**Background**

A student makers' club runs a stand at its university's open days. It wants a desk robot that greets visitors with a joke, asks them a question and slaps at them. The club's volunteers build it in the university workshop. It must be a crowd-puller that they can repair on the spot.

**Goals**

- Measure how far off a visitor is, up to 2 m.
- Speak recorded lines, show short text, and take a yes or no.
- Slap forward with a left and a right hand. The palm must reach at least 300 mm beyond the robot's front, 100 to 200 mm above the desk, in under 1 s.
- A blocked hand presses on a person with no more than 1 N.
- Run a 6-hour day without mains, and recharge without being opened.
- Let a helper cut power to the arms at once, and replace a broken arm without opening the body.

**Constraints**

- One robot a year.
- With the arms upright it takes no more than 360 mm of desk width and 230 mm of depth.
- 2 kg at most, so that one person carries it with the stand's other things.
- 5 V throughout, 16 W at most.
- Indoor use on a flat desk.
- These are in the club's cupboard and are to be used:
  - four Uno-type controllers, 68.6 x 53.3 mm
  - three 5,000 mAh power banks, 90 x 30 x 24 mm, each outlet giving 5 V and 2.4 A
  - two small breadboards, 47 x 35 mm
  - a pair of amplified USB ball speakers, 85 mm across, drawing 1.4 A together
- New parts and material: about 120 euros.
- No moulds or other tooling may be paid for, and the workshop cannot machine metal.

The designer's answer:

**How hard may it slap?**

I start at the hand, because its reach and its push settle the shoulder. The palm must arrive 300 mm in front of the body. With a shoulder 36 mm behind the front and 48 mm above the desk, I put the palm 379 mm from the axis and end the slap 72° forward of upright. That gives 379 x sin 72° - 36 = 324 mm of reach, at a height of 48 + 379 x cos 72° = 165 mm.

The 1 N limit then chooses the motor. A standard-size hobby servo stalls at about 0.4 N·m. At the wrist, 354 mm out, that is 1.13 N, which is too much. A metal-geared micro servo stalls at 0.18 N·m, which is 0.51 N at the wrist and 0.47 N at the palm. It is also cheap, so each arm gets one, straight on the shoulder with no linkage.

So little torque demands a light arm. I take a 3 mm beech dowel 360 mm long (1.8 g) and a flat PLA hand, printed nearly hollow at about 5 g. A sleeve on the dowel adds 1.5 g, and soft foam on the palm 1.3 g.

- Holding the arm level takes 0.0063 x 9.81 x 0.38 + 0.0033 x 9.81 x 0.186 = 0.03 N·m.
- The arm's inertia is about 0.0011 kg·m². A smooth 102° stroke in 0.9 s peaks at 11 rad/s², which adds 0.012 N·m.
- The sum is 0.042 N·m, against a running torque that I estimate at 0.08.
- The stroke peaks near 178°/s, and the servo can turn at 600°/s.

In the dowel, 42 N·mm over a section modulus of 2.65 mm³ is 16 MPa. At stall the moment at the mount's mouth is 0.47 N x 349 mm, or 62 MPa. That is a little under 0.6 of beech's strength, and the hand gives way by more than 100 mm. A 6 mm dowel would be sixteen times as stiff and would hardly give at all, so I keep the thin one. The price is a rod that swings at 3.5 to 4.5 Hz, so the controller eases every slap, over 0.9 s.

The servo's 180° runs from 87° behind upright to 93° in front. At the forward end the foam's tip, 420 mm from the axis, would be driven 20 mm into the desk, since the rod sags by about 20 mm at the palm and 23 mm at that tip, and the foam's face lies 23 mm under the rod's axis. So the controller stops both servos at 85°, where 48 + 420 x cos 85° - 23 x sin 85° - 23 = 39 mm remains above the desk. The 0.2 mm of play round the servo's horn, 14.5 mm from the axis, could take up to 6 mm of that if its screw works loose, so this clearance is to be tested.

The rod slides in its sleeve into a printed mount, and an M2 set screw in a brass insert clamps both. A helper slackens one screw, swaps the arm and tightens it again. The left arm is drawn pulled out and lying beside the robot, and it fits in the same way as the right one.

The servo's own plain bores carry the arm. The rod runs only 10 mm outside the case's cap, so a stalled push of 0.47 N puts about 5 N·mm on them. The same push sideways on the palm puts 0.47 x 379 = 178 N·mm on them, which is to be tested. The torque goes on through a printed holder and four M3 screws, 20.5 mm from the pattern's middle: 180 / (4 x 20.5) = 2.2 N each.

**A light face over a stiff frame**

The body could be one plywood box. Its five walls cover about 0.137 m², and in 6 mm plywood they would weigh 0.56 kg. That is about 0.3 kg more than a cut-out frame under foam board, and it would still need painting. A box of foam board alone is white and cheap and weighs under 0.1 kg, but servo screws would tear out of it.

So I split the jobs. A plywood frame carries everything that pulls or shakes, and a 5 mm foam-board hood gives the face. The base is 12 mm plywood, routed, with pockets for tenons. Two cheeks, a back frame and a bridge are laser-cut from 6 mm plywood. The bridge is glued into the hood, where it bears the speakers and buttons and rests on the cheeks.

The front, top and rear panels are cut flat by laser. The side panels are routed, because they have rebates that leave a 1.5 mm lip over the cut edges of the front and top. Where screws hold the hood and the rear panel, printed pads pass through the foam, so the screws clamp the pads and never crush the board. Each side has a 14 mm slot, open below, so the hood lifts off past the servos.

The ball speakers become the eyes, glued by their flats. The left one is turned 25° inward and the right one faces forward, and both tilt 38° upward. The ranger's two cans are the nostrils and a 16 x 2 character display is the mouth. I prefer the ultrasonic ranger to a passive infrared sensor, which notices people but can't tell how far away they are.

**Four boards and three batteries**

One newer controller might do all the work, but the four in the cupboard cost nothing. Side by side at 57 mm pitch they take 224 mm, which fits between cheeks 229 mm apart. The power banks need another 99 mm. Beside the controllers they would push the width past 400 mm over the hands, and behind them they would take the depth to almost 290. They go underneath instead: the middle two controllers stand on a printed shelf on 30 mm standoffs, over a cradle with the banks.

A single outlet can't feed the robot. Controllers and modules take 0.33 A, the speakers 1.4 A and two stalled servos 1.4 A, in all 3.13 A against 2.4. Each bank therefore gets its own rail, and a stalled servo can't drag down the controllers. A small circuit board on the right cheek gathers the rails, the servo sockets and the serial ring that links the controllers. Plugs for different jobs differ in type or in number of pins. The three bank sockets are alike, and so are their pin orders, so swapping them does no harm.

A printed plate at the rear holds the main switch, a charging socket for each bank and a latching stop button that cuts the servo rail. No cable runs along an arm. The speaker leads cross the top and drop through two notches in its rear edge.

With one robot a year and no tooling, every carrier is printed in PLA. Bosses with pilot holes for thread-forming screws save most of the inserts.

**Building and opening it**

1. Glue the cheeks into the base, then fit the back frame with its switches.
2. Screw down the outer controller trays. Strap the banks into their cradle on the bench, slide it in from the rear, and fit standoffs and shelf.
3. Fit the front carrier with display and ranger, then the controllers, breadboards and jumper wires.
4. Screw the side boards in, and the servos and arms on from outside.
5. Lower the hood, put in its four screws, push in its three plugs from the rear and close the rear panel.

Four screws free the rear panel, which gives access to the memory card, the bank plugs and the controllers' USB leads. With the three plugs pulled and four more screws out, the hood lifts off.

**Against the brief**

- Reach and height: met on paper, 324 mm beyond the front panel (307 beyond the eyes) against 300, and 165 mm up, less 22 mm to the foam's face and some 19 mm of sag, which leaves 124 mm, within the 100 to 200 asked. Stroke of 0.9 s: to be tested.
- Push of a blocked hand: met against 1 N for a steady push only, 0.51 N at its wrist end, and 0.08 N more from the arm's own weight when it comes down level. Nearer the shoulder the rod pushes harder, 1.8 N at 100 mm from the axis. The first knock of a moving hand may pass 1 N; to be tested. In a stroke of 0.5 s, which peaks at 320°/s, the 6.3 g of hand and foam would carry 0.014 J, and stopping that at 1 N would take 28 mm of give in front of it, in foam that stiffens evenly; the rod's give behind it doesn't help. So a slap takes 0.9 s, which leaves 0.0044 J and 9 mm, and the palm bears 20 mm of soft foam. Hard fingertips could hurt an eye, so the foam stands out about 6 mm or more beyond them. But 1 N over the pad's 25 cm² is only 0.4 kPa, and such foam commonly takes over 1 kPa to give 9 mm of its 20, so a flat knock would pass 1 N. Before the test the foam must be made softer, or cut into ribs that bear on less area.
- Desk space: met, 332 mm of 360 over the foam on both hands, and about 198 mm of 230 from the eyes to the stop button.
- Mass: estimated at 1.4 kg, or about 1.6 with every plug and carrier, against 2; to be weighed.
- Power: 5 x 3.13 = 15.7 W at 5 V against 16, too close to call met on nominal currents. The draw with both servos stalled and the speakers at full output must be measured; if it is over 16 W, the controllers must keep speech and slaps apart.
- Six hours: the controllers' bank holds 18.5 Wh and should last about 9 hours. At full load the speakers' and servos' banks last little over 2 hours, so they depend on how busy the stand is; to be tested. Six hours allow about a third of full load on average, so the master controller must ration speech and slaps to that, with pauses on a busy day; this function isn't in the model yet.
- Charging without opening: met, three sockets at the rear.
- Ranging at 2 m through the panel's holes, and speech in a noisy hall: to be tested.
- Yes or no, and text: met, with two top buttons and the display.
- Arm change: met, one set screw from outside, though a stub broken off in the socket may have to be drilled out, so a spare mount, which one screw holds from outside, must be printed and kept at the stand; the model has only the two fitted ones.
- Stop: met, but the button is at the rear, within a helper's reach rather than a visitor's. There is no brake, so the arms sink when it is pressed.
- Cost: not costed, so the 120 euros are still open; the new parts must be priced before release. Foam board, dowel, micro servos and the cupboard's electronics all serve the aim.
- No paid tooling, no metal machined: met, the made pieces are plywood, foam board, PLA, beech and one circuit board, and all metal parts are bought.

The rod is the weak link, and I accept that because it is the cheapest piece to replace. But a snapped end is sharp and would swing on at the visitors, so a heat-shrink sleeve, 0.3 mm thick on the rod, runs its whole length. The set screw grips it in the mount and glue in the hand, so that it holds the pieces together; that is to be tested on a rod broken on purpose. The jumper plugs on the modules and breadboards are unkeyed, so rewiring needs care.

Still to be tested:

- Foam, stroke of 0.9 s, sleeve and the limit of 85°: no release before all four have passed.
- Rationing: no release before a six-hour run.

design.py (build123d, millimetres) builds the pieces and their assembly, and ends with product, the parts list, where each made piece names the folder of its shop programs. Its other words: bodies: what moves as one, the first standing still; joins: how the copies of a body hold; joints: a tree, each at 0 in the pose drawn; holds_by: the pair that keeps a setting, or hand, or load; flexible: thin and springy; cables: drawn only; order: each copy with the way it comes from, and how far; show: about six seconds of the product at work; beside: lies by the product; in_place: wound, tied or threaded where it sits; yearly: how many are made in a year; spec: the ratings, loads, sizes and flows of such a product; drives: what moves each axis; tools: tool points with their payload. Part 1 of 3:

FILE: design.py
"""Slapping desk robot: a foam-board hood over a plywood frame, with a servo-driven arm on each side."""

import math
from functools import cache

from build123d import *


WIDTH, HEIGHT, FOAM = 267, 110, 5
DEPTH = 160
LIP = 1.5  # the outer paper and the foam on it, which a side panel keeps beside its rebates
SKIRT = 10  # the hood's lower edge above the desk
TOP = SKIRT + HEIGHT
CEILING = TOP - FOAM
INNER = WIDTH / 2 - FOAM
MOUTH_W, MOUTH_H, MOUTH_Z = 72, 24, 29
NOSTRIL_D, NOSTRIL_PITCH, NOSE_Z = 17, 26, 76
HOOD_PLAY = 0.5  # to the frame that it lifts off
FRONT = FOAM + HOOD_PLAY
SLOT_W, SLOT_Z, SLOT_FLARE = 14, 57, 2  # open below, so that the hood lifts off past servos and arms
HOOD_SCREWS = [(20, 90), (90, 90)]  # y, z in each side
PAD_D, PAD_LEAD, SPIGOT_D, PAD_BORE, PAD_SEAT_D = 22, 1.5, 10, 4, 6.8  # the screws clamp pads, not foam; the wide bore takes up the hood's play
REAR_SCREW_X, REAR_SCREW_Z = 116, (24, 101)  # the rear panel comes off by itself
NOTCH_X, NOTCH_W, NOTCH_Y = 94, 12, 143  # in the top's rear edge, for the speakers' leads

# Plywood base and frame
BASE_W, BASE_T = 2 * (INNER - HOOD_PLAY), 12  # it fills the hood's opening
WELL_W, WELL_L, WELL_R, WELL_DEEP, WELL_Y = 86, 98, 6, 8, 63  # lightens the base, and lets air under the banks
PLY, JOINT_PLAY = 6, 0.4
CHEEK_X = 114.5  # inner face
PAD_T = INNER - CHEEK_X - PLY
FRAME_Y = DEPTH - FOAM - PAD_T - PLY  # front face of the back frame
FOOT_TENON, FOOT_TENON_Y = 25, (35, 120)
MORTISE_L, MORTISE_R, MORTISE_DEEP = FOOT_TENON + 2.6, 1.6, PLY + 0.5
REAR_TENON, REAR_TENON_Z = 16, (45, 80)
TOP_TENON, TOP_TENON_Y = 20, 27
TENON_CHAMFER = 1
BRIDGE_BACK = 52
CHEEK_WINDOWS = [(39, 85, 18, 32), (71, 81, 18, 44), (96, 36, 72, 32), (124, 92, 18, 28)]  # y, z, length, height
SERVO_WINDOW = (14, 29, 3)  # passes the servo with its lead: width, height, corner radius
ARCH_W, ARCH_TOP, WINDOW_R = 214, 84, 8  # the back frame's opening
REACH_W, REACH_TOP = 26, 100  # it is higher at its ends, for fingers at the card and the hood's plugs
FLANGE_ROOM = (1.5, 9)  # in a cheek's rear edge, for the back frame's inserts: depth, height

# Holes for the screws
CLEAR_3, CLEAR_4 = 3.4, 4.5
SINK_3, SINK_4, HEAD_DEEP = 6.2, 9.2, 3
INSERT_D, INSERT_L, INSERT_FLANGE, INSERT_HOLE = 4.2, 5, 0.8, 4.1  # flanged M3 insert; its barbs are left off
WOOD_PILOT = 2.1
PILOT = {1.7: 1.4, 2.2: 1.8, 2.9: 2.3}  # by the size of the thread-forming screw
LEAD_IN = 0.4

# Shoulders
AXIS_Y, AXIS_Z = 36, 48
SEAT_X = INNER - HOOD_PLAY  # of the servo's flange
LEFT_POSE, RIGHT_POSE = 85, 0  # degrees forward of upright
SWING = (-87, 85)  # about upright; the servo could turn on to 93, but the controller stops it where the sagging hand's foam is still clear of the desk
SLAP = 72  # where a slap ends
ROD_D = 3
ROD_L = 360
SLEEVE_D = 3.6  # heat-shrink tube over the whole rod
TUBE_D, TUBE_Z = 7, 7  # the mount's socket tube, and its axis above the mount's inner face
MOUNT_TIP, MOUNT_TAIL = 30, 19  # from the shoulder's axis
HUB_W, HUB_T, HUB_NOSE, HUB_R = 12, 6.5, 7, 0.5
SLIT_W, SLIT_L, PRONG_D, PRONG_R = 2, 9, 6.8, 0.7
SOCKET_D, SOCKET_DEEP = 3.7, 24  # the sleeved rod slides into the mount
ROD_SCREW, ROD_SCREW_L, ROD_SCREW_X = 2, 5, 9  # M2 set screw that clamps it
ROD_INSERT_D, ROD_INSERT_L = 3, 3  # the screw's heat-set insert
WRIST_D, WRIST_DEEP = 3.8, 12  # it is glued into the hand
POCKET_DEEP, POCKET_PLAY = 2.3, 0.2  # for the horn
SCREW_SEAT_Z, SCREW_SEAT_D, SCREW_HOLE_D = 8, 5.4, 2.8  # for a 5 mm head
HAND_T = 6
HAND_OUTLINE = [  # along the rod, across it, corner radius
    (0, -8.5, 0.5), (8, -8, 2), (18, -15, 25), (37, -25.5, 1.5), (39, -22.5, 1.5), (25.5, -12.2, 0.6),  # thumb
    (35, -14, 30), (46, -16.5, 20), (53.5, -16, 2), (53, -12, 1.5), (34, -9.2, 0.5), (34, -8, 0.5),  # forefinger
    (55.5, -9.3, 2), (55.5, -4.7, 2), (34, -2.8, 0.5), (34, -1.6, 0.5),  # middle finger
    (51, -1.5, 2), (51, 3, 2), (30, 3.2, 0.5), (30, 4.5, 0.5),  # ring finger
    (43, 8.3, 1.7), (42, 12.3, 1.7), (29, 8.5, 30), (10, 6.3, 12), (0, 8.5, 0.5)]  # little finger
WRIST_AT = MOUNT_TIP - SOCKET_DEEP + ROD_L - WRIST_DEEP
PALM = 25  # from the wrist
PALM_PAD_T, PALM_PAD_R = 20, 5  # soft foam, which stands out beyond the fingertips
PALM_PAD_OUTLINE = [(0, -12), (36, -32), (47, -31), (66, -18), (66, 2), (48, 18), (40, 18), (0, 12)]
LOOSE_WRIST, LOOSE_HEADING = (64.5, -115), -26  # the left arm, drawn out of its mount and laid on the desk

# MG90S micro servo; heights from the underside of its flange
SERVO_L, SERVO_W, SERVO_MID = 22.8, 12.2, 5.3  # the case's middle lies SERVO_MID from the shaft
SERVO_BOTTOM, FLANGE_T, SERVO_TOP, SERVO_CAP, SPLINE_TOP = -18.5, 2.5, 5.5, 10, 14
FLANGE_L, FLANGE_PITCH = 32.2, 28
SPLINE_D, SPLINE_TEETH, SPLINE_L = 4.8, 20, 3.2
HORN_HUB_D, HORN_TIP_D, HORN_ARM, HORN_T, HORN_H = 7, 4, 14.5, 1.6, 4.5
HOLDER_W, HOLDER_L, HOLDER_T, SERVO_PLAY = 34, 46, SEAT_X - CHEEK_X - PLY, 0.6
HOLDER_SCREWS = [(x, y) for x in (-17, 17) for y in (-11.5, 11.5)]

# Ball speakers; h is measured from the ball's centre along its face's axis
EYES = [(-67, 28, 25), (82, 23, 0)]  # x, y, turn: each ball is set down and aimed by hand, and its flat glued on the top
BALL_R, BALL_SEAT, FACE_TILT = 42.5, 37, 38
BALL_WALL = 2.5
SEAM_H, RIM_R, RIM_H, THROAT_R, THROAT_H = 22.5, 34, 24.6, 24.4, 15.5
CONE_R, CONE_H, DOME_R, DOME_H, DOME_RISE = 18, 11.5, 12.5, 9.3, 3.8
CONE_SLOPE = (CONE_H - DOME_H) / (CONE_R - DOME_R)
DIMPLE_D, DIMPLE_DEEP = 9.5, 0.75
PARTING_H, PARTING_W = -2.6, 0.6  # the seam between the halves of the ball
DIMPLE_RINGS = [(68, 18), (85, 18), (102, 18), (119, 16), (136, 12), (154, 8)]  # degrees from the face's axis, count
LEAD_HOLE_D = 7  # in the ball's back
DRIVER_H, POST_R, POST_H, AMP_H, AMP_PITCH = 12.5, 30, 8, -28, 24
FACE = Plane((0, 0, 0), x_dir=(1, 0, 0), z_dir=(0, -math.cos(math.radians(FACE_TILT)), math.sin(math.radians(FACE_TILT))))

# Push buttons
BUTTON_X, BUTTON_Y = 10, 25
CAP_D, CAP_H, CAP_Z, NECK_D = 12, 6, 5.5, 9.4
BUSH_D, BUSH_L, BUSH_HOLE, LUG_Z, LUG_X, STROKE = 8, 17, 8.3, -26, 2, 2  # M8 x 0.75

# Switch plate, flush with the rear panel: main switch, three charging sockets and stop switch in a row
SWITCH_W, SWITCH_H, SWITCH_FACE, SWITCH_WALL = 156, 30, 2.4, 2
SWITCH_T, SWITCH_Z = FOAM + PAD_T, CEILING - HOOD_PLAY - SWITCH_H / 2
STATION_PITCH, SWITCH_SCREW_X, STATION_WINDOW = 28, 73, (19, 18, 4)  # the window in the back frame: width, height, corner radius
MAIN_X, *CHARGE_X, STOP_X = STATIONS = [k * STATION_PITCH for k in range(-2, 3)]
TOGGLE_D, TOGGLE_BUSH, TOGGLE_BODY, TOGGLE_PIVOT, TOGGLE_THROW = 6, 9, (17, 13, 10.5), 7, 24  # M6 x 0.75
POLE_PITCH, TOGGLE_LUG_L = 4.8, 4
STOP_D, STOP_BUSH, STOP_L, STOP_LUG_L, STOP_STROKE = 16, 12, 22, 6, 3  # M16 x 1
MUSHROOM_D, MUSHROOM_Z, MUSHROOM_H, BUSH_PLAY = 30, 11, 9, 0.3
CHARGE_PITCH, CHARGE_L, EAR_T, CHARGE_WINDOW = 18, 28, 5, (11.2, 9, 1.5)  # the window passes the body of a micro-USB plug, 10.6 x 8.5

# P-clip that relieves the buttons' lead
CLIP_W, CLIP_T, CLIP_REACH, CLIP_Y, CLIP_BORE = 8, 1.2, 11, 44, 3.2

# Boards and headers, 2.54 mm pitch
PCB, PITCH, PIN, PIN_L = 1.6, 2.54, 0.64, 6
STRIP_H, HEADER_H, PLUG_H, PLUG_W = 2.5, 8.5, 14, 2.4
TAIL = 2  # by which soldered pins stand out under a board
CONTACT = 0.02  # by which a socket's springs close on a pin or a plug
PIN_HOLE = PIN - CONTACT
PLATE, PLATE_R, RIM, BOSS_H, BOSS_D, SMALL_BOSS_D, EAR_D = 3, 3, 7, 4.5, 6.4, 5, 8.6
PEG_D, PEG_H = 2.8, 2.5

# 1602 display and HC-SR04 ranger, in the front carrier
DISPLAY_Z = 30.5
BEZEL_W, BEZEL_H, BEZEL_T, VIEW_W, VIEW_H = 71, 24, 7, 65, 14.5
DISPLAY_W, DISPLAY_H, DISPLAY_HOLES, DISPLAY_PIN_1 = 80, 36, (75, 31), (-32, 15.5)
CAN_D, CAN_L, MESH_D = 16, 12, 13
RANGER_W, RANGER_H, RANGER_HOLES, RANGER_PIN_1 = 45, 20, (41, 16.5), (-1.5 * PITCH, -8)
CARRIER_T, CARRIER_TOP, CARRIER_TOP_W, CARRIER_KNEE = 2.4, 90, 55, 52
SETBACK, MODULE_PLAY, POST_D, POST_PILOT_DEEP = 0.2, 0.6, 4.6, 6
CARRIER_FOOT_X, CARRIER_FOOT_L, CARRIER_SCREW_X, CARRIER_SCREW_Y = (52, 65), 31, 59.5, (15, 30)

# Uno R3 controllers; places from the corner at the power jack
UNO_L, UNO_W = 68.6, 53.3
UNO_SCREWS, UNO_PEG = [(14, 2.5), (66, 7.6), (66, 35.5)], (15.2, 50.8)
UNO_HEADERS = {"D0": (63.5, 50.8, -1, 8), "D8": (41.66, 50.8, -1, 10), "power": (27.94, 2.54, 1, 8), "A0": (50.8, 2.54, 1, 6)}  # first pin, way, pins
USB_B_AT = (-6.3, 38.1, PCB + 5.5)
UNO_PITCH, UNO_BACK = 57, 112.5
TRAY_MID, TRAY_L, TRAY_W, TRAY_SCREW_PITCH = 38, 63, 55, 42
SHELF_W, SHELF_Y, SHELF_WINDOW = 117, (42, 114), (38, 46)
SHELF_BOSS_H = 7.5  # keeps the pins' tails 2.4 above the heads of the shelf's screws
STANDOFF_L, STANDOFF_AF = 30, 7
STANDOFF_X, STANDOFF_Y = 53.5, (58, 108)
STANDOFFS = [(way * STANDOFF_X, y) for way in (-1, 1) for y in STANDOFF_Y]
SHELF_Z = BASE_T + PLATE + STANDOFF_L

# Power banks and USB plugs
BANK_W, BANK_H, BANK_L, BANK_R, BANK_PLAY, BANK_BACK = 30, 24, 90, 6, 0.8, 130
OUTLETS, BANK_INLET = [(5, 4.5), (5, -4.5)], (-9.5, 0)
USB_A, USB_B, USB_MICRO = (12, 4.5, 9), (8, 7.3, 9), (1.8, 6.9, 5)  # the shells of USB type A, B and micro-B plugs: width, height, length
GRIP_A, GRIP_B, GRIP_MICRO = (15.5, 8, 18, 13), (12, 11, 20, 20), (7.5, 10.6, 13, 16)  # angled plugs: width, height, depth, rise to the lead
RELIEF_R, USB_GRIP = 3.2, 30  # the speakers' plug is straight
RIB_T, RIB_H, END_T, SILL_H = 1.6, 12, 2.4, 5
BANK_PITCH = BANK_W + BANK_PLAY + RIB_T
BAY_WINDOW, BAY_WINDOW_Y = (22, 62), 77
CRADLE_W = 3 * BANK_PITCH + RIB_T
STRAP_Y, STRAP_W, STRAP_T, STRAP_WAY = 120, 10, 1.5, 1.8  # over the banks' port ends and behind the shelf, where fingers reach it

# Breadboards and card reader
BREAD_L, BREAD_W, BREAD_H, BREAD_X, BREAD_Y, BREAD_COLUMNS = 47, 35, 8.5, 89.5, 24.5, 17
READER_L, READER_W, READER_HOLES, READER_PIN_1 = 42, 24, (38, 20), (-18.5, -2.5 * PITCH)
READER_AT, READER_EARS, READER_LIFT = (114, 66), 24, 15  # y, z on the left cheek; a finger passes behind the card
CARD_W, CARD_L, CARD_T, CARD_IN = 11, 15, 0.8, 12.5  # microSD

# Servo board, which also carries the other two rails: x runs up, y to the rear
SERVO_BOARD_L, SERVO_BOARD_W, SERVO_BOARD_HOLES, BOARD_HOLE_D = 58, 60, (51, 53), 2.4
SERVO_BOARD_AT, SERVO_BOARD_EARS, SERVO_BOARD_LIFT = (83, 81), SERVO_BOARD_HOLES[1], 8  # y, z on the right cheek
XH_PITCH, XH_H, XH_PLUG_H, PAD_HOLE = 2.5, 7, 9.5, 1
XH_KINDS = {2: "Power", 3: "Button", 4: "Controller", 6: "Switch", 8: "Signal"}  # by pins: only plugs of one job fit each other's sockets
XH_SOCKETS = {  # first pin, pins
    **{name: (-6.5 - 9 * k, -1.5, 2) for k, name in enumerate(("J1", "J2", "J3"))},  # from the banks for servos, speakers and controllers
    **{name: (-24.3 + 13.7 * k, -19.5, 4) for k, name in enumerate(("J7", "J8", "J9", "J10"))},  # servo, card, sound and master controller
    "J6": (-24, 7, 6), "J11": (5, 10.5, 8), "J12": (13, 24, 3)}  # switch plate, signals, buttons
KK_W, KK_BASE, KK_WALL = 5.8, 3.3, 11.7  # Molex KK 254
SERVO_SOCKETS = {"J4": (8, -1.5), "J5": (18, -1.5)}  # left and right servo: first pin
USB_AT, USB_BODY, USB_AXIS = (-12.5, SERVO_BOARD_W / 2), (13.1, 14, 7), 3.7  # USB type A socket: its mouth; width, length, height
USB_PINS, USB_LEGS = [(x, -13) for x in (3.5, 1, -1, -3.5)], [(-6.57, -10.29), (6.57, -10.29)]  # from its mouth
JACK_AT, JACK_BODY, JACK_NOSE, JACK_AXIS = (3.5, 32.5), (8.2, 14, 12.3), 4, 7  # CUI SJ1-3533NG, likewise
JACK_PINS, JACK_HOLE, LEG_HOLE = [(0, -5.2), (2, -7.6), (2, -13.1)], 2, 2.3  # sleeve, tip, ring
AUDIO_D, AUDIO_L, AUDIO_GRIP = 3.5, 14, 25  # 3.5 mm stereo plug

SIDES, FLIP = (-1, 1), Rot(180, 0, 0)
UP = (Align.CENTER, Align.CENTER, Align.MIN)
DOWN = (Align.CENTER, Align.CENTER, Align.MAX)
REARWARD = Plane((0, 0, 0), x_dir=(-1, 0, 0), z_dir=(0, 1, 0)).location


def corners(length, width):
    """The four places of a hole pattern about its middle."""
    return [(x * length / 2, y * width / 2) for x in (-1, 1) for y in (-1, 1)]


def uno_place(k):
    """Controller k, from the left, at the level of the base's underside; its USB socket looks to the rear."""
    return Pos((k - 1.5) * UNO_PITCH - UNO_W / 2, UNO_BACK) * Rot(0, 0, -90)


def on_uno(k, points):
    return [tuple((uno_place(k) * Pos(*p)).position)[:2] for p in points]


TRAY_SCREWS = [(TRAY_MID + way * TRAY_SCREW_PITCH / 2, UNO_W / 2) for way in SIDES]
CARRIER_SCREWS = [(way * CARRIER_SCREW_X, y) for way in SIDES for y in CARRIER_SCREW_Y]
BASE_SCREWS = CARRIER_SCREWS + on_uno(0, TRAY_SCREWS) + on_uno(3, TRAY_SCREWS)
MORTISES = [(way * (CHEEK_X + PLY / 2), y) for way in SIDES for y in FOOT_TENON_Y]
REAR_MORTISES = [(way * (CHEEK_X + PLY / 2), z) for way in SIDES for z in REAR_TENON_Z]
TOP_MORTISES = [(way * (CHEEK_X + PLY / 2), TOP_TENON_Y) for way in SIDES]
BUTTONS = [(way * BUTTON_X, BUTTON_Y) for way in SIDES]
NOSTRILS = [(way * NOSTRIL_PITCH / 2, NOSE_Z) for way in SIDES]
SERVO_Z = AXIS_Z - SERVO_MID
INSERTS = [(AXIS_Y + y, SERVO_Z + x) for x, y in HOLDER_SCREWS] + HOOD_SCREWS
SIDE_TRAY_SCREWS = [(y + way * ears / 2, z) for (y, z), ears in ((READER_AT, READER_EARS), (SERVO_BOARD_AT, SERVO_BOARD_EARS)) for way in SIDES]
REAR_SCREWS = [(way * REAR_SCREW_X, z) for way in SIDES for z in REAR_SCREW_Z]
SWITCH_SCREWS = [(way * SWITCH_SCREW_X, SWITCH_Z) for way in SIDES]
CLIP_SCREW = (CLIP_REACH, CLIP_Y)
ROD_SCREW_AT = Pos(ROD_SCREW_X, 0, TUBE_Z) * Rot(90, 0, 0)  # on the rod's axis, looking out along the screw


# ---------------------------------------------------------------- plywood

def make_base():
    with BuildPart() as base:
        with BuildSketch():
            with Locations((0, DEPTH / 2)):
                Rectangle(BASE_W, DEPTH - 2 * FRONT)
        extrude(amount=BASE_T)
        with BuildSketch(Plane.XY.offset(BASE_T)):  # mortises for the cheeks
            with Locations(MORTISES):
                RectangleRounded(PLY + JOINT_PLAY, MORTISE_L, MORTISE_R)
        extrude(amount=-MORTISE_DEEP, mode=Mode.SUBTRACT)
        chamfer([e for w in base.faces().sort_by(Axis.Z)[-1].inner_wires() for e in w.edges()], LEAD_IN)
        with BuildSketch(Plane.XY.offset(BASE_T)):
            with Locations((0, WELL_Y)):
                RectangleRounded(WELL_W, WELL_L, WELL_R)
        extrude(amount=-WELL_DEEP, mode=Mode.SUBTRACT)
        with Locations(BASE_SCREWS):
            Hole(WOOD_PILOT / 2)
        with Locations([Pos(x, y) * FLIP for x, y in STANDOFFS]):
            CounterSinkHole(CLEAR_4 / 2, SINK_4 / 2, counter_sink_angle=90)
    return base.part


def make_cheek():
    """Side of the frame: x runs to the rear, y up. Both cheeks have the holes for both side trays."""
    with BuildPart() as cheek:
        with BuildSketch() as outline:
            Polygon((FRONT, BASE_T), (FRAME_Y, BASE_T), (FRAME_Y, CEILING), (BRIDGE_BACK + HOOD_PLAY, CEILING),
                    (BRIDGE_BACK + HOOD_PLAY, CEILING - PLY), (FRONT, CEILING - PLY), align=None)
            with Locations([(y, BASE_T - PLY / 2) for y in FOOT_TENON_Y]):
                Rectangle(FOOT_TENON, PLY)
            with Locations([(FRAME_Y + PLY / 2, z) for z in REAR_TENON_Z]):
                Rectangle(PLY, REAR_TENON)
            with Locations((TOP_TENON_Y, CEILING - PLY / 2)):
                Rectangle(TOP_TENON, PLY)
            tips = outline.vertices().filter_by(lambda v: v.Y < BASE_T - 1 or v.X > FRAME_Y + 1 or (v.Y > CEILING - 1 and v.X < BRIDGE_BACK))
            chamfer(tips, TENON_CHAMFER)
            with Locations([(FRAME_Y, z) for z in REAR_SCREW_Z]):
                Rectangle(*FLANGE_ROOM, align=(Align.MAX, Align.CENTER), mode=Mode.SUBTRACT)
            for y, z, length, height in CHEEK_WINDOWS:
                with Locations((y, z)):
                    RectangleRounded(length, height, WINDOW_R, mode=Mode.SUBTRACT)
            with Locations((AXIS_Y, SERVO_Z)):
                RectangleRounded(*SERVO_WINDOW, mode=Mode.SUBTRACT)
        extrude(amount=PLY)
        with Locations(INSERTS):
            Hole(INSERT_HOLE / 2)
        with Locations(SIDE_TRAY_SCREWS):
            Hole(CLEAR_3 / 2)
    return cheek.part


def make_back_frame():
    """Arch that ties the cheeks together and carries the switch plate and the rear panel: y runs up."""
    with BuildPart() as frame:
        with BuildSketch():
            with Locations((0, BASE_T)):
                Rectangle(2 * (INNER - HOOD_PLAY), CEILING - BASE_T, align=(Align.CENTER, Align.MIN))
                RectangleRounded(ARCH_W, 2 * (ARCH_TOP - BASE_T), WINDOW_R, mode=Mode.SUBTRACT)
            with Locations(REAR_MORTISES):
                Rectangle(PLY + JOINT_PLAY, REAR_TENON + JOINT_PLAY, mode=Mode.SUBTRACT)
            with Locations([(way * (ARCH_W - REACH_W) / 2, BASE_T) for way in SIDES]):
                RectangleRounded(REACH_W, 2 * (REACH_TOP - BASE_T), WINDOW_R, mode=Mode.SUBTRACT)
            with Locations([(x, SWITCH_Z) for x in STATIONS]):
                RectangleRounded(*STATION_WINDOW, mode=Mode.SUBTRACT)
        extrude(amount=PLY)
        with Locations(REAR_SCREWS):
            Hole(INSERT_HOLE / 2)
        with Locations(SWITCH_SCREWS):
            Hole(CLEAR_3 / 2)
    return frame.part


def make_bridge():
    """Glued into the hood, it carries the buttons, bears the top under the speakers and rests on the cheeks."""
    with BuildPart() as bridge:
        with BuildSketch():
            with Locations((0, FOAM)):
                Rectangle(2 * INNER, BRIDGE_BACK - FOAM, align=(Align.CENTER, Align.MIN))
            with Locations(TOP_MORTISES):
                Rectangle(PLY + 2 * HOOD_PLAY, TOP_TENON + 2 * HOOD_PLAY, mode=Mode.SUBTRACT)
            with Locations(BUTTONS):
                Circle(BUSH_HOLE / 2, mode=Mode.SUBTRACT)
        extrude(amount=PLY)
        with Locations(CLIP_SCREW):
            Hole(WOOD_PILOT / 2)
    return bridge.part


# ---------------------------------------------------------------- hood

def make_front_panel():
    with BuildPart() as panel:
        with BuildSketch():
            with Locations((0, SKIRT + HEIGHT / 2)):
                Rectangle(WIDTH - 2 * LIP, HEIGHT)
            with Locations((0, MOUTH_Z)):
                Rectangle(MOUTH_W, MOUTH_H, mode=Mode.SUBTRACT)
            with Locations(NOSTRILS):
                Circle(NOSTRIL_D / 2, mode=Mode.SUBTRACT)
        extrude(amount=FOAM)
    return panel.part


def make_top_panel():
    with BuildPart() as panel:
        with BuildSketch():
            with Locations((0, FOAM)):
                Rectangle(WIDTH - 2 * LIP, DEPTH - FOAM, align=(Align.CENTER, Align.MIN))
            with Locations([(way * NOTCH_X, DEPTH) for way in SIDES]):  # the speakers' leads are laid in from the rear
                SlotCenterToCenter(2 * (DEPTH - NOTCH_Y), NOTCH_W, rotation=90, mode=Mode.SUBTRACT)
            with Locations(BUTTONS):  # for the spacers that the buttons stand on
                Circle((CAP_D + JOINT_PLAY) / 2, mode=Mode.SUBTRACT)
        extrude(amount=FOAM)
    return panel.part


def make_rear_panel():
    """Screwed to the back frame, round the switch plate; behind it lie the card, the banks, the USB sockets and the hood's plugs."""
    with BuildPart() as panel:
        with BuildSketch():
            with Locations((0, SKIRT)):
                Rectangle(2 * (INNER - HOOD_PLAY), CEILING - HOOD_PLAY - SKIRT, align=(Align.CENTER, Align.MIN))
            with Locations((0, SWITCH_Z + SWITCH_H / 2)):
                RectangleRounded(SWITCH_W + 2 * HOOD_PLAY, 2 * (SWITCH_H + HOOD_PLAY), PLATE_R, mode=Mode.SUBTRACT)
            with Locations(REAR_SCREWS):
                Circle((SPIGOT_D + JOINT_PLAY) / 2, mode=Mode.SUBTRACT)
        extrude(amount=FOAM)
    return panel.part


def make_left_panel():
    """Inner face up: x runs to the rear, y up. Its rebates take the front and top panels."""
    with BuildPart() as panel:
        with BuildSketch() as outline:
            with Locations((DEPTH / 2, SKIRT + HEIGHT / 2)):
                Rectangle(DEPTH, HEIGHT)
            with Locations((AXIS_Y, SKIRT)):
                SlotCenterToCenter(2 * (SLOT_Z - SKIRT), SLOT_W, rotation=90, mode=Mode.SUBTRACT)
            chamfer(outline.vertices().group_by(Axis.Y)[0].sort_by(Axis.X)[1:3], SLOT_FLARE)
            with Locations(HOOD_SCREWS):
                Circle((SPIGOT_D + JOINT_PLAY) / 2, mode=Mode.SUBTRACT)
        extrude(amount=FOAM)
        with BuildSketch(Plane.XY.offset(LIP)):
            with Locations((FOAM / 2, SKIRT + HEIGHT / 2)):
                Rectangle(FOAM, HEIGHT)
            with Locations((DEPTH / 2, TOP - FOAM / 2)):
                Rectangle(DEPTH, FOAM)
        extrude(amount=FOAM, mode=Mode.SUBTRACT)
    return panel.part


def make_right_panel():
    with BuildPart() as panel:
        add(make_left_panel())
        mirror(about=Plane.YZ, mode=Mode.REPLACE)
    return panel.part


def make_hood_pad():
    """Glued into a side or rear panel, it bears on the frame and sinks the screw's head; z runs outward."""
    with BuildPart() as pad:
        Cylinder(PAD_D / 2, PAD_T, align=UP)
        chamfer(pad.edges().group_by(Axis.Z)[0], PAD_LEAD)
        Cylinder(SPIGOT_D / 2, PAD_T + FOAM, align=UP)
        with Locations((0, 0, PAD_T + FOAM)):
            CounterBoreHole(PAD_BORE / 2, PAD_SEAT_D / 2, HEAD_DEEP)
    return pad.part


# ---------------------------------------------------------------- arms

def horn_outline(play=0.0):
    """The servo's one-armed horn, pointing to -x."""
    with BuildSketch() as outline:
        Circle(HORN_HUB_D / 2 + play)
        with Locations((-HORN_ARM, 0)):
            Circle(HORN_TIP_D / 2 + play)
        root, tip = HORN_HUB_D / 2 - 0.5 + play, HORN_TIP_D / 2 + play
        Polygon((0, -root), (0, root), (-HORN_ARM, tip), (-HORN_ARM, -tip), align=None)
    return outline.sketch


def make_arm_mount():
    """x runs along the rod, z outward along the shoulder's axis."""
    along = Plane.YZ.shift_origin((0, 0, TUBE_Z))
    with BuildPart() as mount:
        with BuildSketch():
            with Locations(((HUB_NOSE - MOUNT_TAIL) / 2, 0)):
                RectangleRounded(HUB_NOSE + MOUNT_TAIL, HUB_W, HUB_R)
        extrude(amount=HUB_T)
        with BuildSketch(along.offset(-MOUNT_TAIL)):
            Circle(TUBE_D / 2)
        extrude(amount=MOUNT_TAIL + MOUNT_TIP - SLIT_L)
        with BuildSketch(along.offset(MOUNT_TIP - SLIT_L)) as prongs:  # a slit leaves two prongs, which give with the rod
            Circle(PRONG_D / 2)
            Rectangle(SLIT_W, 2 * TUBE_D, mode=Mode.SUBTRACT)
            fillet(prongs.vertices().filter_by(lambda v: abs(v.Y) > 1), PRONG_R)
        extrude(amount=SLIT_L)
        with Locations(ROD_SCREW_AT):  # boss for the set screw
            Cylinder(BOSS_D / 2, HUB_W / 2, align=UP)
        with Locations(ROD_SCREW_AT * Pos(0, 0, HUB_W / 2)):
            CounterBoreHole(ROD_SCREW / 2 + POCKET_PLAY, ROD_INSERT_D / 2, ROD_INSERT_L + LEAD_IN, HUB_W / 2)
        with Locations(along.offset(MOUNT_TIP)):
            CounterSinkHole(SOCKET_D / 2, SOCKET_D / 2 + LEAD_IN, SOCKET_DEEP, 90)
        extrude(horn_outline(POCKET_PLAY), POCKET_DEEP, dir=(0, 0, 1), mode=Mode.SUBTRACT)
        chamfer(mount.faces().sort_by(Axis.Z)[0].inner_wires()[0].edges(), LEAD_IN)
        with Locations((0, 0, TUBE_Z + TUBE_D / 2)):
            CounterBoreHole(SCREW_HOLE_D / 2, SCREW_SEAT_D / 2, TUBE_Z + TUBE_D / 2 - SCREW_SEAT_Z)
    return mount.part


def make_rod():
    with BuildPart() as rod:
        with BuildSketch(Plane.YZ):
            Circle(ROD_D / 2)
        extrude(amount=ROD_L)
    return rod.part


def make_hand():
    """Flat, so that the one piece serves left and right; the origin is the mouth of its socket."""
    with BuildPart() as hand:
        with BuildSketch():
            with BuildLine():
                FilletPolyline([(x, y) for x, y, _ in HAND_OUTLINE], radius=[r for _, _, r in HAND_OUTLINE], close=True)
            make_face()
        extrude(amount=HAND_T / 2, both=True)
        with Locations(Rot(0, -90, 0)):
            CounterSinkHole(WRIST_D / 2, WRIST_D / 2 + LEAD_IN / 2, WRIST_DEEP, 90)
    return hand.part


def make_sleeve():
    """Shrunk on the rod, it holds the pieces together if the rod snaps."""
    with BuildPart() as sleeve:
        with BuildSketch(Plane.YZ):
            Circle(SLEEVE_D / 2)
            Circle(ROD_D / 2, mode=Mode.SUBTRACT)
        extrude(amount=ROD_L)
    return sleeve.part


def make_palm_pad():
    """Flat like the hand, so that the one piece serves left and right; the origin lies in its middle plane."""
    with BuildPart() as pad:
        with BuildSketch() as outline:
            Polygon(*PALM_PAD_OUTLINE, align=None)
            fillet(outline.vertices(), PALM_PAD_R)
        extrude(amount=PALM_PAD_T / 2, both=True)
    return pad.part


# ---------------------------------------------------------------- printed carriers

def pilot_hole(screw, depth=None):
    """For a thread-forming screw, with a lead-in."""
    CounterSinkHole(PILOT[screw] / 2, PILOT[screw] / 2 + 0.3, depth, 90)


def make_servo_holder():
    """The servo slides in from the side, lead and all, and the two come off the cheek together; z runs outward, x down."""
    with BuildPart() as holder:
        with BuildSketch() as outline:
            RectangleRounded(HOLDER_L, HOLDER_W, PLATE_R)
            with Locations((0, -(SERVO_W + SERVO_PLAY) / 2)):
                Rectangle(SERVO_L + SERVO_PLAY, HOLDER_W, align=(Align.CENTER, Align.MIN), mode=Mode.SUBTRACT)
            chamfer(outline.vertices().group_by(Axis.Y)[-1].sort_by(Axis.X)[1:3], 2 * LEAD_IN)
        extrude(amount=HOLDER_T)
        with Locations([(way * FLANGE_PITCH / 2, 0, HOLDER_T) for way in SIDES]):
            pilot_hole(2.2)
        with Locations([(x, y, HOLDER_T) for x, y in HOLDER_SCREWS]):
            CounterBoreHole(CLEAR_3 / 2, SINK_3 / 2, HEAD_DEEP)
    return holder.part


def make_front_carrier():
    """Face down: y runs up, z to the rear."""
    inner, outer = CARRIER_FOOT_X
    with BuildPart() as carrier:
        with BuildSketch():
            with BuildLine():
                Polyline((0, BASE_T), (outer, BASE_T), (outer, BASE_T + PLATE), (inner + CARRIER_T, CARRIER_KNEE),
                         (CARRIER_TOP_W / 2, CARRIER_TOP), (0, CARRIER_TOP))
                mirror(about=Plane.YZ)
            make_face()
            with Locations((0, DISPLAY_Z)):
                Rectangle(BEZEL_W + MODULE_PLAY, BEZEL_H + MODULE_PLAY, mode=Mode.SUBTRACT)
            with Locations(NOSTRILS):
                Circle((CAN_D + MODULE_PLAY) / 2, mode=Mode.SUBTRACT)
        extrude(amount=CARRIER_T)
        chamfer([e for w in carrier.faces().sort_by(Axis.Z)[-1].inner_wires() for e in w.edges()], LEAD_IN)
        for way in SIDES:  # two feet, each with a gusset
            with Locations((way * (inner + outer) / 2, BASE_T + PLATE / 2)):
                Box(outer - inner, PLATE, CARRIER_FOOT_L, align=UP)
            with BuildSketch(Plane.YZ.offset(way * (inner + CARRIER_T / 2))):
                Polygon((BASE_T + PLATE, CARRIER_T), (CARRIER_KNEE, CARRIER_T), (BASE_T + PLATE, CARRIER_FOOT_L), align=None)
            extrude(amount=CARRIER_T / 2, both=True)
        with Locations([Pos(x, BASE_T + PLATE, y - FRONT) * Rot(-90, 0, 0) for x, y in CARRIER_SCREWS]):
            CounterSinkHole(CLEAR_3 / 2, SINK_3 / 2, PLATE, 90)
        for z, holes, height, screw in ((DISPLAY_Z, DISPLAY_HOLES, BEZEL_T, 2.2), (NOSE_Z, RANGER_HOLES, CAN_L, 1.7)):
            with Locations([(x, z + y, height + SETBACK) for x, y in corners(*holes)]):
                Cylinder(POST_D / 2, height, align=DOWN)
                pilot_hole(screw, POST_PILOT_DEEP)
    return carrier.part


def uno_seats(screws, pegs, height):
    """Bosses for controllers on a plate: three take screws, the fourth has a peg that locates the board."""
    with BuildPart(Plane.XY.offset(PLATE)) as seats:
        with Locations(screws + pegs):
            Cylinder(BOSS_D / 2, height, align=UP)
        with Locations([(x, y, height) for x, y in pegs]):
            Cylinder(PEG_D / 2, PEG_H, align=UP)
        chamfer(seats.edges().group_by(Axis.Z)[-1], LEAD_IN)
    return seats.part


def make_controller_tray():
    with BuildPart() as tray:
        with BuildSketch():
            with Locations((TRAY_MID, UNO_W / 2)):
                RectangleRounded(TRAY_L, TRAY_W, PLATE_R)
                RectangleRounded(TRAY_SCREW_PITCH - 2 * RIM, TRAY_W - 2 * RIM, PLATE_R, mode=Mode.SUBTRACT)
        extrude(amount=PLATE)
        add(uno_seats(UNO_SCREWS, [UNO_PEG], BOSS_H))
        with Locations([(x, y, PLATE + BOSS_H) for x, y in UNO_SCREWS]):
            pilot_hole(2.9)
        with Locations([(x, y, PLATE) for x, y in TRAY_SCREWS]):
            CounterSinkHole(CLEAR_3 / 2, SINK_3 / 2, counter_sink_angle=90)
    return tray.part


def make_shelf():
    """Carries the two middle controllers over the power banks."""
    screws, middle = on_uno(1, UNO_SCREWS) + on_uno(2, UNO_SCREWS), sum(SHELF_Y) / 2
    with BuildPart() as shelf:
        with BuildSketch():
            with Locations((0, middle)):
                RectangleRounded(SHELF_W, SHELF_Y[1] - SHELF_Y[0], PLATE_R)
                with GridLocations(UNO_PITCH, 0, 2, 1):
                    RectangleRounded(*SHELF_WINDOW, PLATE_R, mode=Mode.SUBTRACT)
        extrude(amount=PLATE)
        add(uno_seats(screws, on_uno(1, [UNO_PEG]) + on_uno(2, [UNO_PEG]), SHELF_BOSS_H))
        with Locations([(x, y, PLATE + SHELF_BOSS_H) for x, y in screws]):
            pilot_hole(2.9)
        with Locations(STANDOFFS):
            Hole(CLEAR_4 / 2)
    return shelf.part


def make_bank_cradle():
    """Three bays; the end wall takes a plug's push and the sill its pull. With the strap undone, a bank lifts over the sill and slides out to the rear."""
    front = BANK_BACK - BANK_L - BANK_PLAY / 2
    bay = BANK_L + BANK_PLAY
    with BuildPart() as cradle:
        with BuildSketch():
            with Locations((0, front - END_T)):
                Rectangle(CRADLE_W, bay + 2 * END_T, align=(Align.CENTER, Align.MIN))
            with Locations([(0, y) for y in STANDOFF_Y]):  # the standoffs clamp these ears
                SlotCenterToCenter(2 * STANDOFF_X, EAR_D)
            with Locations((0, BAY_WINDOW_Y)):
                with GridLocations(BANK_PITCH, 0, 3, 1):
                    RectangleRounded(*BAY_WINDOW, PLATE_R, mode=Mode.SUBTRACT)
        extrude(amount=PLATE)
        with BuildSketch(Plane.XY.offset(PLATE)):
            with Locations((0, front + bay / 2)):
                with GridLocations(BANK_PITCH, 0, 4, 1):
                    Rectangle(RIB_T, bay)
        extrude(amount=RIB_H)
        chamfer(cradle.edges().filter_by(Axis.Y).group_by(Axis.Z)[-1].filter_by(lambda e: abs(e.center().X) < CRADLE_W / 2 - 1), LEAD_IN)
        with Locations((0, front - END_T / 2, PLATE)):
            Box(CRADLE_W, END_T, BANK_H, align=UP)
        with Locations((0, front + bay + END_T / 2, PLATE)):
            Box(CRADLE_W, END_T, SILL_H, align=UP)
        with Locations((0, STRAP_Y)):  # way for the strap
            Box(CRADLE_W, STRAP_W + MODULE_PLAY, STRAP_WAY, align=UP, mode=Mode.SUBTRACT)
        with Locations(STANDOFFS):
            Hole(CLEAR_4 / 2)
    return cradle.part


def side_tray(holes, ears, lift):
    """Holds a small board upright, lift above its plate; screws come from outside through the cheek into its two ears."""
    with BuildPart() as tray:
        with BuildSketch():
            RectangleRounded(holes[0] + RIM, holes[1] + RIM, PLATE_R)
            RectangleRounded(holes[0] - RIM, holes[1] - RIM, PLATE_R, mode=Mode.SUBTRACT)
            with Locations([(x, y) for x, y in ears if not y]):  # cross bars for ears that lie in the window
                Rectangle(EAR_D, holes[1])
        extrude(amount=PLATE)
        with Locations([(x, y, PLATE) for x, y in corners(*holes)]):
            Cylinder(SMALL_BOSS_D / 2, lift, align=UP)
        with Locations([(x, y, PLATE) for x, y in ears]):
            Cylinder(BOSS_D / 2, BOSS_H, align=UP)
        with Locations([(x, y, PLATE + lift) for x, y in corners(*holes)]):
            pilot_hole(2.2, PLATE + BOSS_H)
        with Locations([Pos(x, y) * FLIP for x, y in ears]):
            pilot_hole(2.9)
    return tray.part


def make_reader_tray():
    return side_tray(READER_HOLES, [(way * READER_EARS / 2, 0) for way in SIDES], READER_LIFT)


def make_servo_board_tray():
    return side_tray(SERVO_BOARD_HOLES, [(0, way * SERVO_BOARD_EARS / 2) for way in SIDES], SERVO_BOARD_LIFT)


def make_switch_plate():
    """Face down: y runs up, z to the front. Its rim bears on the back frame."""
    with BuildPart() as plate:
        with BuildSketch():
            RectangleRounded(SWITCH_W, SWITCH_H, PLATE_R)
        extrude(amount=SWITCH_T)
        with BuildSketch(Plane.XY.offset(SWITCH_FACE)):
            RectangleRounded(SWITCH_W - 2 * SWITCH_WALL, SWITCH_H - 2 * SWITCH_WALL, PLATE_R - SWITCH_WALL)
            with GridLocations(SWITCH_W, 0, 2, 1):  # bosses for its two screws
                SlotCenterToCenter(SWITCH_W - 2 * SWITCH_SCREW_X, BOSS_D, mode=Mode.SUBTRACT)
        extrude(amount=SWITCH_T, mode=Mode.SUBTRACT)
        with BuildSketch():
            for x, bush in ((MAIN_X, TOGGLE_D), (STOP_X, STOP_D)):
                with Locations((x, 0)):
                    Circle((bush + BUSH_PLAY) / 2)
            with Locations([(x, 0) for x in CHARGE_X]):
                RectangleRounded(*CHARGE_WINDOW)
                with GridLocations(CHARGE_PITCH, 0, 2, 1):
                    Circle(CLEAR_3 / 2)
        extrude(amount=SWITCH_FACE, mode=Mode.SUBTRACT)
        chamfer(plate.faces().sort_by(Axis.Z)[0].edges(), LEAD_IN)
        with Locations([(way * SWITCH_SCREW_X, 0, SWITCH_T) for way in SIDES]):
            pilot_hole(2.9, SWITCH_T - SWITCH_FACE)
    return plate.part


def make_servo_board():
    """Takes the three banks through the switches to servos, speakers and controllers; the hood's plugs go in at its rear edge."""
    with BuildPart() as board:
        with BuildSketch():
            RectangleRounded(SERVO_BOARD_L, SERVO_BOARD_W, PLATE_R)
        extrude(amount=PCB)
        with Locations(corners(*SERVO_BOARD_HOLES)):
            Hole(BOARD_HOLE_D / 2)
        with Locations([(x + k * XH_PITCH, y) for x, y, pins in XH_SOCKETS.values() for k in range(pins)],
                       [(x + k * PITCH, y) for x, y in SERVO_SOCKETS.values() for k in range(3)]):
            Hole(PAD_HOLE / 2)
        for at, pins, hole in ((USB_AT, USB_PINS, PAD_HOLE), (USB_AT, USB_LEGS, LEG_HOLE), (JACK_AT, JACK_PINS, JACK_HOLE)):
            with Locations(at), Locations(pins):
                Hole(hole / 2)
    return board.part


# ---------------------------------------------------------------- bought: servo

def spline_outline():
    with BuildSketch() as outline:
        Polygon([Vector(SPLINE_D / 2 - 0.25 * (k % 2), 0).rotate(Axis.Z, k * 180 / SPLINE_TEETH) for k in range(2 * SPLINE_TEETH)], align=None)
    return outline.sketch


def make_servo_case():
    with BuildPart() as case:
        with BuildSketch(Plane.XY.offset(SERVO_BOTTOM)):
            with Locations((SERVO_MID, 0)):
                RectangleRounded(SERVO_L, SERVO_W, 0.8)
        extrude(amount=SERVO_TOP - SERVO_BOTTOM)
        with BuildSketch():
            with Locations((SERVO_MID, 0)):
                RectangleRounded(FLANGE_L, SERVO_W, 0.8)
                with GridLocations(FLANGE_PITCH, 0, 2, 1):
                    Circle(1.15, mode=Mode.SUBTRACT)
        extrude(amount=FLANGE_T)
        with BuildSketch(Plane.XY.offset(SERVO_TOP)):  # gear cover
            Circle(5.9)
            with Locations((6, 0)):
                Circle(2.8)
        extrude(amount=SERVO_CAP - SERVO_TOP)
        chamfer(case.edges().group_by(Axis.Z)[-1], 0.4)
        with Locations((0, 0, SERVO_CAP)):  # room of the output gear and its journals
            Hole(SPLINE_D / 2 + 0.05, 8)
        with Locations((0, 0, SERVO_TOP)):
            Cylinder(4.9, 3.1, align=UP, mode=Mode.SUBTRACT)
        with Locations([(SERVO_MID + x, y, SERVO_BOTTOM) for x, y in corners(SERVO_L - 3.6, SERVO_W - 3.6)]):  # case screws
            Cylinder(1.2, 0.6, align=UP, mode=Mode.SUBTRACT)
    return case.part


def make_servo_output():
    with BuildPart() as output:
        with Locations((0, 0, SERVO_CAP - 7.9)):
            Cylinder(SPLINE_D / 2, SPLINE_TOP - SPLINE_L - SERVO_CAP + 7.9, align=UP)
        with Locations((0, 0, SERVO_TOP + 0.05)):
            Cylinder(4.7, 3, align=UP)
        extrude(Pos(0, 0, SPLINE_TOP - SPLINE_L) * spline_outline(), SPLINE_L, dir=(0, 0, 1))
        with Locations((0, 0, SPLINE_TOP)):
            Hole(2.5 / 2, 7)
    return output.part


def make_servo_horn():
    with BuildPart() as horn:
        Cylinder(HORN_HUB_D / 2, HORN_H, align=UP)
        extrude(Pos(0, 0, HORN_H - HORN_T) * horn_outline(), HORN_T, dir=(0, 0, 1))
        extrude(spline_outline(), SPLINE_L, dir=(0, 0, 1), mode=Mode.SUBTRACT)
        Hole(SCREW_HOLE_D / 2)
        with Locations([(-HORN_ARM + 2 * k, 0) for k in range(5)]):
            Hole(0.5)
    return horn.part


# ---------------------------------------------------------------- bought: ball speaker

def dimple_cutter():
    with BuildPart() as dimple:
        with BuildSketch(Plane.XZ):
            with BuildLine():
                dish = TangentArc((0, -DIMPLE_DEEP), (0.55 * DIMPLE_D, 0.2 * DIMPLE_DEEP), tangent=(1, 0))
                Polyline(dish @ 1, (0.55 * DIMPLE_D, 1), (0, 1), dish @ 0)
            make_face()
        revolve(axis=Axis.Z)
    return dimple.part


def make_speaker_shell():
    """Dimpled ball with a flat seat, open toward its face."""
    sunk = math.sqrt(BALL_R ** 2 - DIMPLE_D ** 2 / 4)
    dimples = [FACE.location * Rot(0, 0, (k + 0.5 * (ring % 2)) * 360 / count - 90) * Rot(0, angle, 0) * Pos(0, 0, sunk)
               for ring, (angle, count) in enumerate(DIMPLE_RINGS) for k in range(count)]
    with BuildPart() as room:
        with Locations(FACE):
            Sphere(BALL_R - BALL_WALL)
        split(bisect_by=Plane.XY.offset(BALL_WALL - BALL_SEAT))
        with BuildSketch(FACE.offset(POST_H)):  # posts for the face
            with PolarLocations(POST_R, 3, 90):
                Circle(2.5)
        extrude(amount=-BALL_R, mode=Mode.SUBTRACT)
        with BuildSketch(FACE.offset(AMP_H)):  # posts for the amplifier
            with GridLocations(AMP_PITCH, 0, 2, 1):
                Circle(2)
        extrude(amount=-BALL_R / 3, mode=Mode.SUBTRACT)
    with BuildPart() as shell:
        with Locations(FACE):
            Sphere(BALL_R, rotation=(0, 0, -90))
        with Locations([d for d in dimples if d.position.Z > 3.5 - BALL_SEAT]):
            add(dimple_cutter(), mode=Mode.SUBTRACT)
        with BuildSketch(FACE.offset(PARTING_H)):
            Circle(BALL_R + 1)
            Circle(BALL_R - PARTING_W, mode=Mode.SUBTRACT)
        extrude(amount=PARTING_W / 2, both=True, mode=Mode.SUBTRACT)
        split(bisect_by=Plane.XY.offset(-BALL_SEAT))
        split(bisect_by=FACE.offset(SEAM_H), keep=Keep.BOTTOM)
        add(room.part, mode=Mode.SUBTRACT)
        with BuildSketch(FACE.offset(AMP_H)):  # the leads leave at the back
            Circle(LEAD_HOLE_D / 2)
        extrude(amount=-BALL_R, mode=Mode.SUBTRACT)
    return shell.part


def make_speaker_face():
    """The dished ring round the driver."""
    seam_r = math.sqrt(BALL_R ** 2 - SEAM_H ** 2)
    with BuildPart() as face:
        with BuildSketch(Plane.XZ):
            with BuildLine():
                RadiusArc((seam_r, SEAM_H), (RIM_R, RIM_H), -3.5)
                RadiusArc((RIM_R, RIM_H), (THROAT_R, THROAT_H), -22)
                Polyline((THROAT_R, THROAT_H), (THROAT_R, DRIVER_H), (THROAT_R + 2.2, DRIVER_H), (THROAT_R + 2.2, THROAT_H),
                         (RIM_R - 1.2, SEAM_H - 1), (RIM_R - 1.2, SEAM_H), (seam_r, SEAM_H))
            make_face()
        revolve(axis=Axis.Z)
        with BuildSketch(Plane.XY.offset(POST_H)):
            with PolarLocations(POST_R, 3, 90):
                Circle(1.6)
        extrude(amount=SEAM_H - 2.2 - POST_H)
    return face.part

def make_speaker_driver():
    """Steel basket, ferrite magnet and pole of the 52 mm driver, with its terminal strip."""
    with BuildPart() as driver:
        with BuildSketch(Plane.XZ):
            Polygon((0, -11), (15, -11), (15, -9), (16, -9), (16, -2), (15, -2), (15, 0), (23.2, 9.5), (26.5, 10.7), (26.5, DRIVER_H),
                    (23.8, DRIVER_H), (23.8, CONE_H), (22.6, CONE_H), (22.6, 9.8), (14.2, 0), (7.3, 0), (7.3, -8), (6.1, -8), (6.1, 0), (0, 0), align=None)
        revolve(axis=Axis.Z)
        with BuildSketch(Plane.XY.offset(1.5)):
            with PolarLocations(18.6, 4, 45):
                Rectangle(6, 10)
        extrude(amount=7, mode=Mode.SUBTRACT)
        with Locations((0, -19, 2.5)):
            Box(14, 7, 1.2)
    return driver.part


def make_speaker_surround():
    with BuildPart() as surround:
        with BuildSketch(Plane.XZ):
            with BuildLine():
                outer = SagittaArc((CONE_R, CONE_H), (CONE_R + 5.6, CONE_H), 1.6)
                inner = SagittaArc((CONE_R + 0.7, CONE_H), (CONE_R + 4.9, CONE_H), 1)
                Line(outer @ 0, inner @ 0)
                Line(outer @ 1, inner @ 1)
            make_face()
        revolve(axis=Axis.Z)
    return surround.part


def make_speaker_cone():
    """White paper cone, with the voice coil under it."""
    neck = CONE_H - (CONE_R - 6.4) * CONE_SLOPE
    with BuildPart() as cone:
        with BuildSketch(Plane.XZ):
            Polygon((6.4, -5), (7, -5), (7, neck - 0.3), (CONE_R + 0.8, CONE_H - 0.2), (CONE_R + 0.8, CONE_H), (CONE_R, CONE_H), (6.4, neck), align=None)
        revolve(axis=Axis.Z)
    return cone.part


def make_speaker_dome():
    with BuildPart() as dome:
        with BuildSketch(Plane.XZ):
            with BuildLine():
                bead = RadiusArc((DOME_R, DOME_H), (DOME_R - 1.2, DOME_H + 0.5), -0.9)
                TangentArc((0, DOME_H + DOME_RISE), bead @ 1, tangent=(1, 0))
                Line((0, DOME_H + DOME_RISE), (0, DOME_H + DOME_RISE - 0.6))
                inside = TangentArc((0, DOME_H + DOME_RISE - 0.6), (DOME_R - 1, DOME_H - CONE_SLOPE), tangent=(1, 0))
                Line(inside @ 1, bead @ 0)
            make_face()
        revolve(axis=Axis.Z)
    return dome.part


def make_amplifier():
    with BuildPart() as board:
        Box(AMP_PITCH + 6, 20, PCB, align=UP)
        with Locations((0, 1, PCB)):
            Box(10, 4, 1.6, align=UP)
        with Locations((-9, 4, PCB), (9, 4, PCB)):
            Cylinder(2.5, 6, align=UP)
    return board.part


# ---------------------------------------------------------------- bought: buttons, display, ranger

def make_button_body():
    """Panel face at z = 0."""
    with BuildPart() as body:
        with BuildSketch(Plane.XZ):
            Polygon((0, -21), (3.5, -21), (3.5, -BUSH_L), (BUSH_D / 2, -BUSH_L), (BUSH_D / 2, 0), (CAP_D / 2, 0), (CAP_D / 2, 0.8), (NECK_D / 2, 1.2),
                    (NECK_D / 2, CAP_Z + CAP_H - 1.5 - STROKE), (2.05, CAP_Z + CAP_H - 1.5 - STROKE), (2.05, 0), (3.05, 0), (3.05, -1 - STROKE), (0, -1 - STROKE), align=None)
        revolve(axis=Axis.Z)
        with Locations((-LUG_X, 0, LUG_Z), (LUG_X, 0, LUG_Z)):
            Box(0.6, 2.5, 5.5, align=UP)
    return body.part


def make_button_cap():
    with BuildPart() as cap:
        with BuildSketch(Plane.XZ) as section:
            Polygon((0, -1), (3, -1), (3, 0), (2, 0), (2, CAP_Z + CAP_H - 1.5), (NECK_D / 2 + 0.2, CAP_Z + CAP_H - 1.5), (NECK_D / 2 + 0.2, CAP_Z),
                    (CAP_D / 2, CAP_Z), (CAP_D / 2, CAP_Z + CAP_H), (0, CAP_Z + CAP_H), align=None)
            fillet(section.vertices().group_by(Axis.X)[-1].sort_by(Axis.Y)[-1], 1)
        revolve(axis=Axis.Z)
    return cap.part


def make_stop_switch_body():
    """Panel face at z = 0."""
    with BuildPart() as body:
        with BuildSketch(Plane.XZ):
            Polygon((0, -STOP_L), (7.5, -STOP_L), (7.5, -STOP_BUSH), (STOP_D / 2, -STOP_BUSH), (STOP_D / 2, 0), (9.5, 0), (9.5, 3), (7, 4),
                    (7, MUSHROOM_Z - STOP_STROKE), (4.05, MUSHROOM_Z - STOP_STROKE), (4.05, 0), (5.05, 0), (5.05, -1 - STOP_STROKE), (0, -1 - STOP_STROKE), align=None)
        revolve(axis=Axis.Z)
        with Locations([(way * STOP_D / 4, 0, -STOP_L) for way in SIDES]):
            Box(0.6, 2.8, STOP_LUG_L, align=DOWN)
    return body.part


def make_stop_switch_cap():
    with BuildPart() as cap:
        with BuildSketch(Plane.XZ):
            with BuildLine():
                crown = TangentArc((0, MUSHROOM_Z + MUSHROOM_H), (MUSHROOM_D / 2, MUSHROOM_Z + MUSHROOM_H / 2), tangent=(1, 0))
                Polyline(crown @ 1, (MUSHROOM_D / 2, MUSHROOM_Z), (4, MUSHROOM_Z), (4, 0), (5, 0), (5, -1), (0, -1), crown @ 0)
            make_face()
        revolve(axis=Axis.Z)
    return cap.part


def make_stop_switch_nut():
    with BuildPart() as nut:
        with BuildSketch():
            Circle(10.5)
            Circle(STOP_D / 2, mode=Mode.SUBTRACT)
            with PolarLocations(10.5, 4):
                Rectangle(2, 3, mode=Mode.SUBTRACT)
        extrude(amount=5)
    return nut.part


def make_main_switch_body():
    """Its shoulder lies at z = 0; each of its three poles has two lugs."""
    with BuildPart() as body:
        Box(*TOGGLE_BODY, align=DOWN)
        Cylinder(TOGGLE_D / 2, TOGGLE_BUSH, align=UP)
        with Locations((0, 0, TOGGLE_PIVOT)):
            Sphere(2.05, mode=Mode.SUBTRACT)
            Cylinder(1.9, TOGGLE_BUSH, align=UP, mode=Mode.SUBTRACT)
        with Locations((0, 0, -TOGGLE_BODY[2])), GridLocations(POLE_PITCH, POLE_PITCH, 3, 2):
            Box(2, 0.8, TOGGLE_LUG_L, align=DOWN)
    return body.part


def make_main_switch_lever():
    """The origin is its pivot."""
    with BuildPart() as lever:
        Sphere(2)
        Cone(1.2, 1.5, 13, align=UP)
        fillet(lever.edges().sort_by(Axis.Z)[-1], 1)
    return lever.part


def make_charge_socket():
    """Micro-USB socket with two M3 ears; its face lies at z = 0."""
    with BuildPart() as socket:
        with BuildSketch():
            SlotCenterToCenter(CHARGE_PITCH, 8)
            with GridLocations(CHARGE_PITCH, 0, 2, 1):
                Circle(1.5, mode=Mode.SUBTRACT)
        extrude(amount=-EAR_T)
        with BuildSketch():
            RectangleRounded(12, 10, 2)
        extrude(amount=6 - CHARGE_L)
        with Locations((0, 0, -CHARGE_L)):
            Cone(2.2, RELIEF_R, 6, align=UP)
        Box(USB_MICRO[1], USB_MICRO[0], USB_MICRO[2], align=DOWN, mode=Mode.SUBTRACT)
    return socket.part


@cache
def pin_header(pins):
    """Male header on z = 0, from its first pin along x."""
    with BuildPart() as header:
        with Locations(((pins - 1) * PITCH / 2, 0)):
            Box(pins * PITCH, STRIP_H, STRIP_H, align=UP)
        with Locations([(k * PITCH, 0) for k in range(pins)]):
            Box(PIN, PIN, STRIP_H + PIN_L, align=UP)
    return header.part


DISPLAY_HEADER = Pos(*DISPLAY_PIN_1, -PCB) * FLIP
RANGER_HEADER = Pos(*RANGER_PIN_1, -PCB) * FLIP
READER_HEADER = Pos(*READER_PIN_1, PCB) * Rot(0, 0, 90)


def make_display_board():
    """Its front face lies at z = 0."""
    with BuildPart() as board:
        Box(DISPLAY_W, DISPLAY_H, PCB, align=DOWN)
        with Locations(corners(*DISPLAY_HOLES)):
            Hole(1.25)
        with Locations((-12, 0, -PCB), (14, 0, -PCB)):  # the two driver chips under their resin
            Cone(4, 6, 1.2, align=DOWN)
        with Locations(DISPLAY_HEADER):
            add(pin_header(16))
    return board.part


def make_display_bezel():
    with BuildPart() as bezel:
        Box(BEZEL_W, BEZEL_H, BEZEL_T, align=UP)
        fillet(bezel.edges().group_by(Axis.Z)[-1], 0.5)
        Box(BEZEL_W - 1.2, BEZEL_H - 1.2, BEZEL_T - 0.6, align=UP, mode=Mode.SUBTRACT)
        with BuildSketch():
            RectangleRounded(VIEW_W, VIEW_H, 0.8)
        extrude(amount=BEZEL_T, mode=Mode.SUBTRACT)
        with BuildSketch(Plane.XY.offset(BEZEL_T)):  # pressed beads
            with GridLocations(0, (BEZEL_H + VIEW_H) / 2, 1, 2):
                SlotOverall(VIEW_W, 1.2)
        extrude(amount=-0.25, mode=Mode.SUBTRACT)
    return bezel.part


def make_display_glass():
    with BuildPart() as glass:
        Box(BEZEL_W - 1.6, BEZEL_H - 1.6, BEZEL_T - 0.6, align=UP)
    return glass.part


def make_ranger_board():
    """Its front face lies at z = 0."""
    with BuildPart() as board:
        Box(RANGER_W, RANGER_H, PCB, align=DOWN)
        with Locations(corners(*RANGER_HOLES)):
            Hole(1)
        with BuildSketch():  # crystal
            with Locations((0, 7)):
                SlotOverall(10, 4)
        extrude(amount=3.5)
        with Locations([(x, 1, -PCB) for x in (-13, 0, 13)]):
            Box(4, 8.7, 1.5, align=DOWN)
        with Locations(RANGER_HEADER):
            add(pin_header(4))
    return board.part


def make_ranger_can():
    with BuildPart() as can:
        Cylinder(CAN_D / 2, CAN_L, align=UP)
        fillet(can.edges().group_by(Axis.Z)[-1], 0.6)
        with Locations((0, 0, CAN_L)):
            Hole(MESH_D / 2, 4.5)
    return can.part
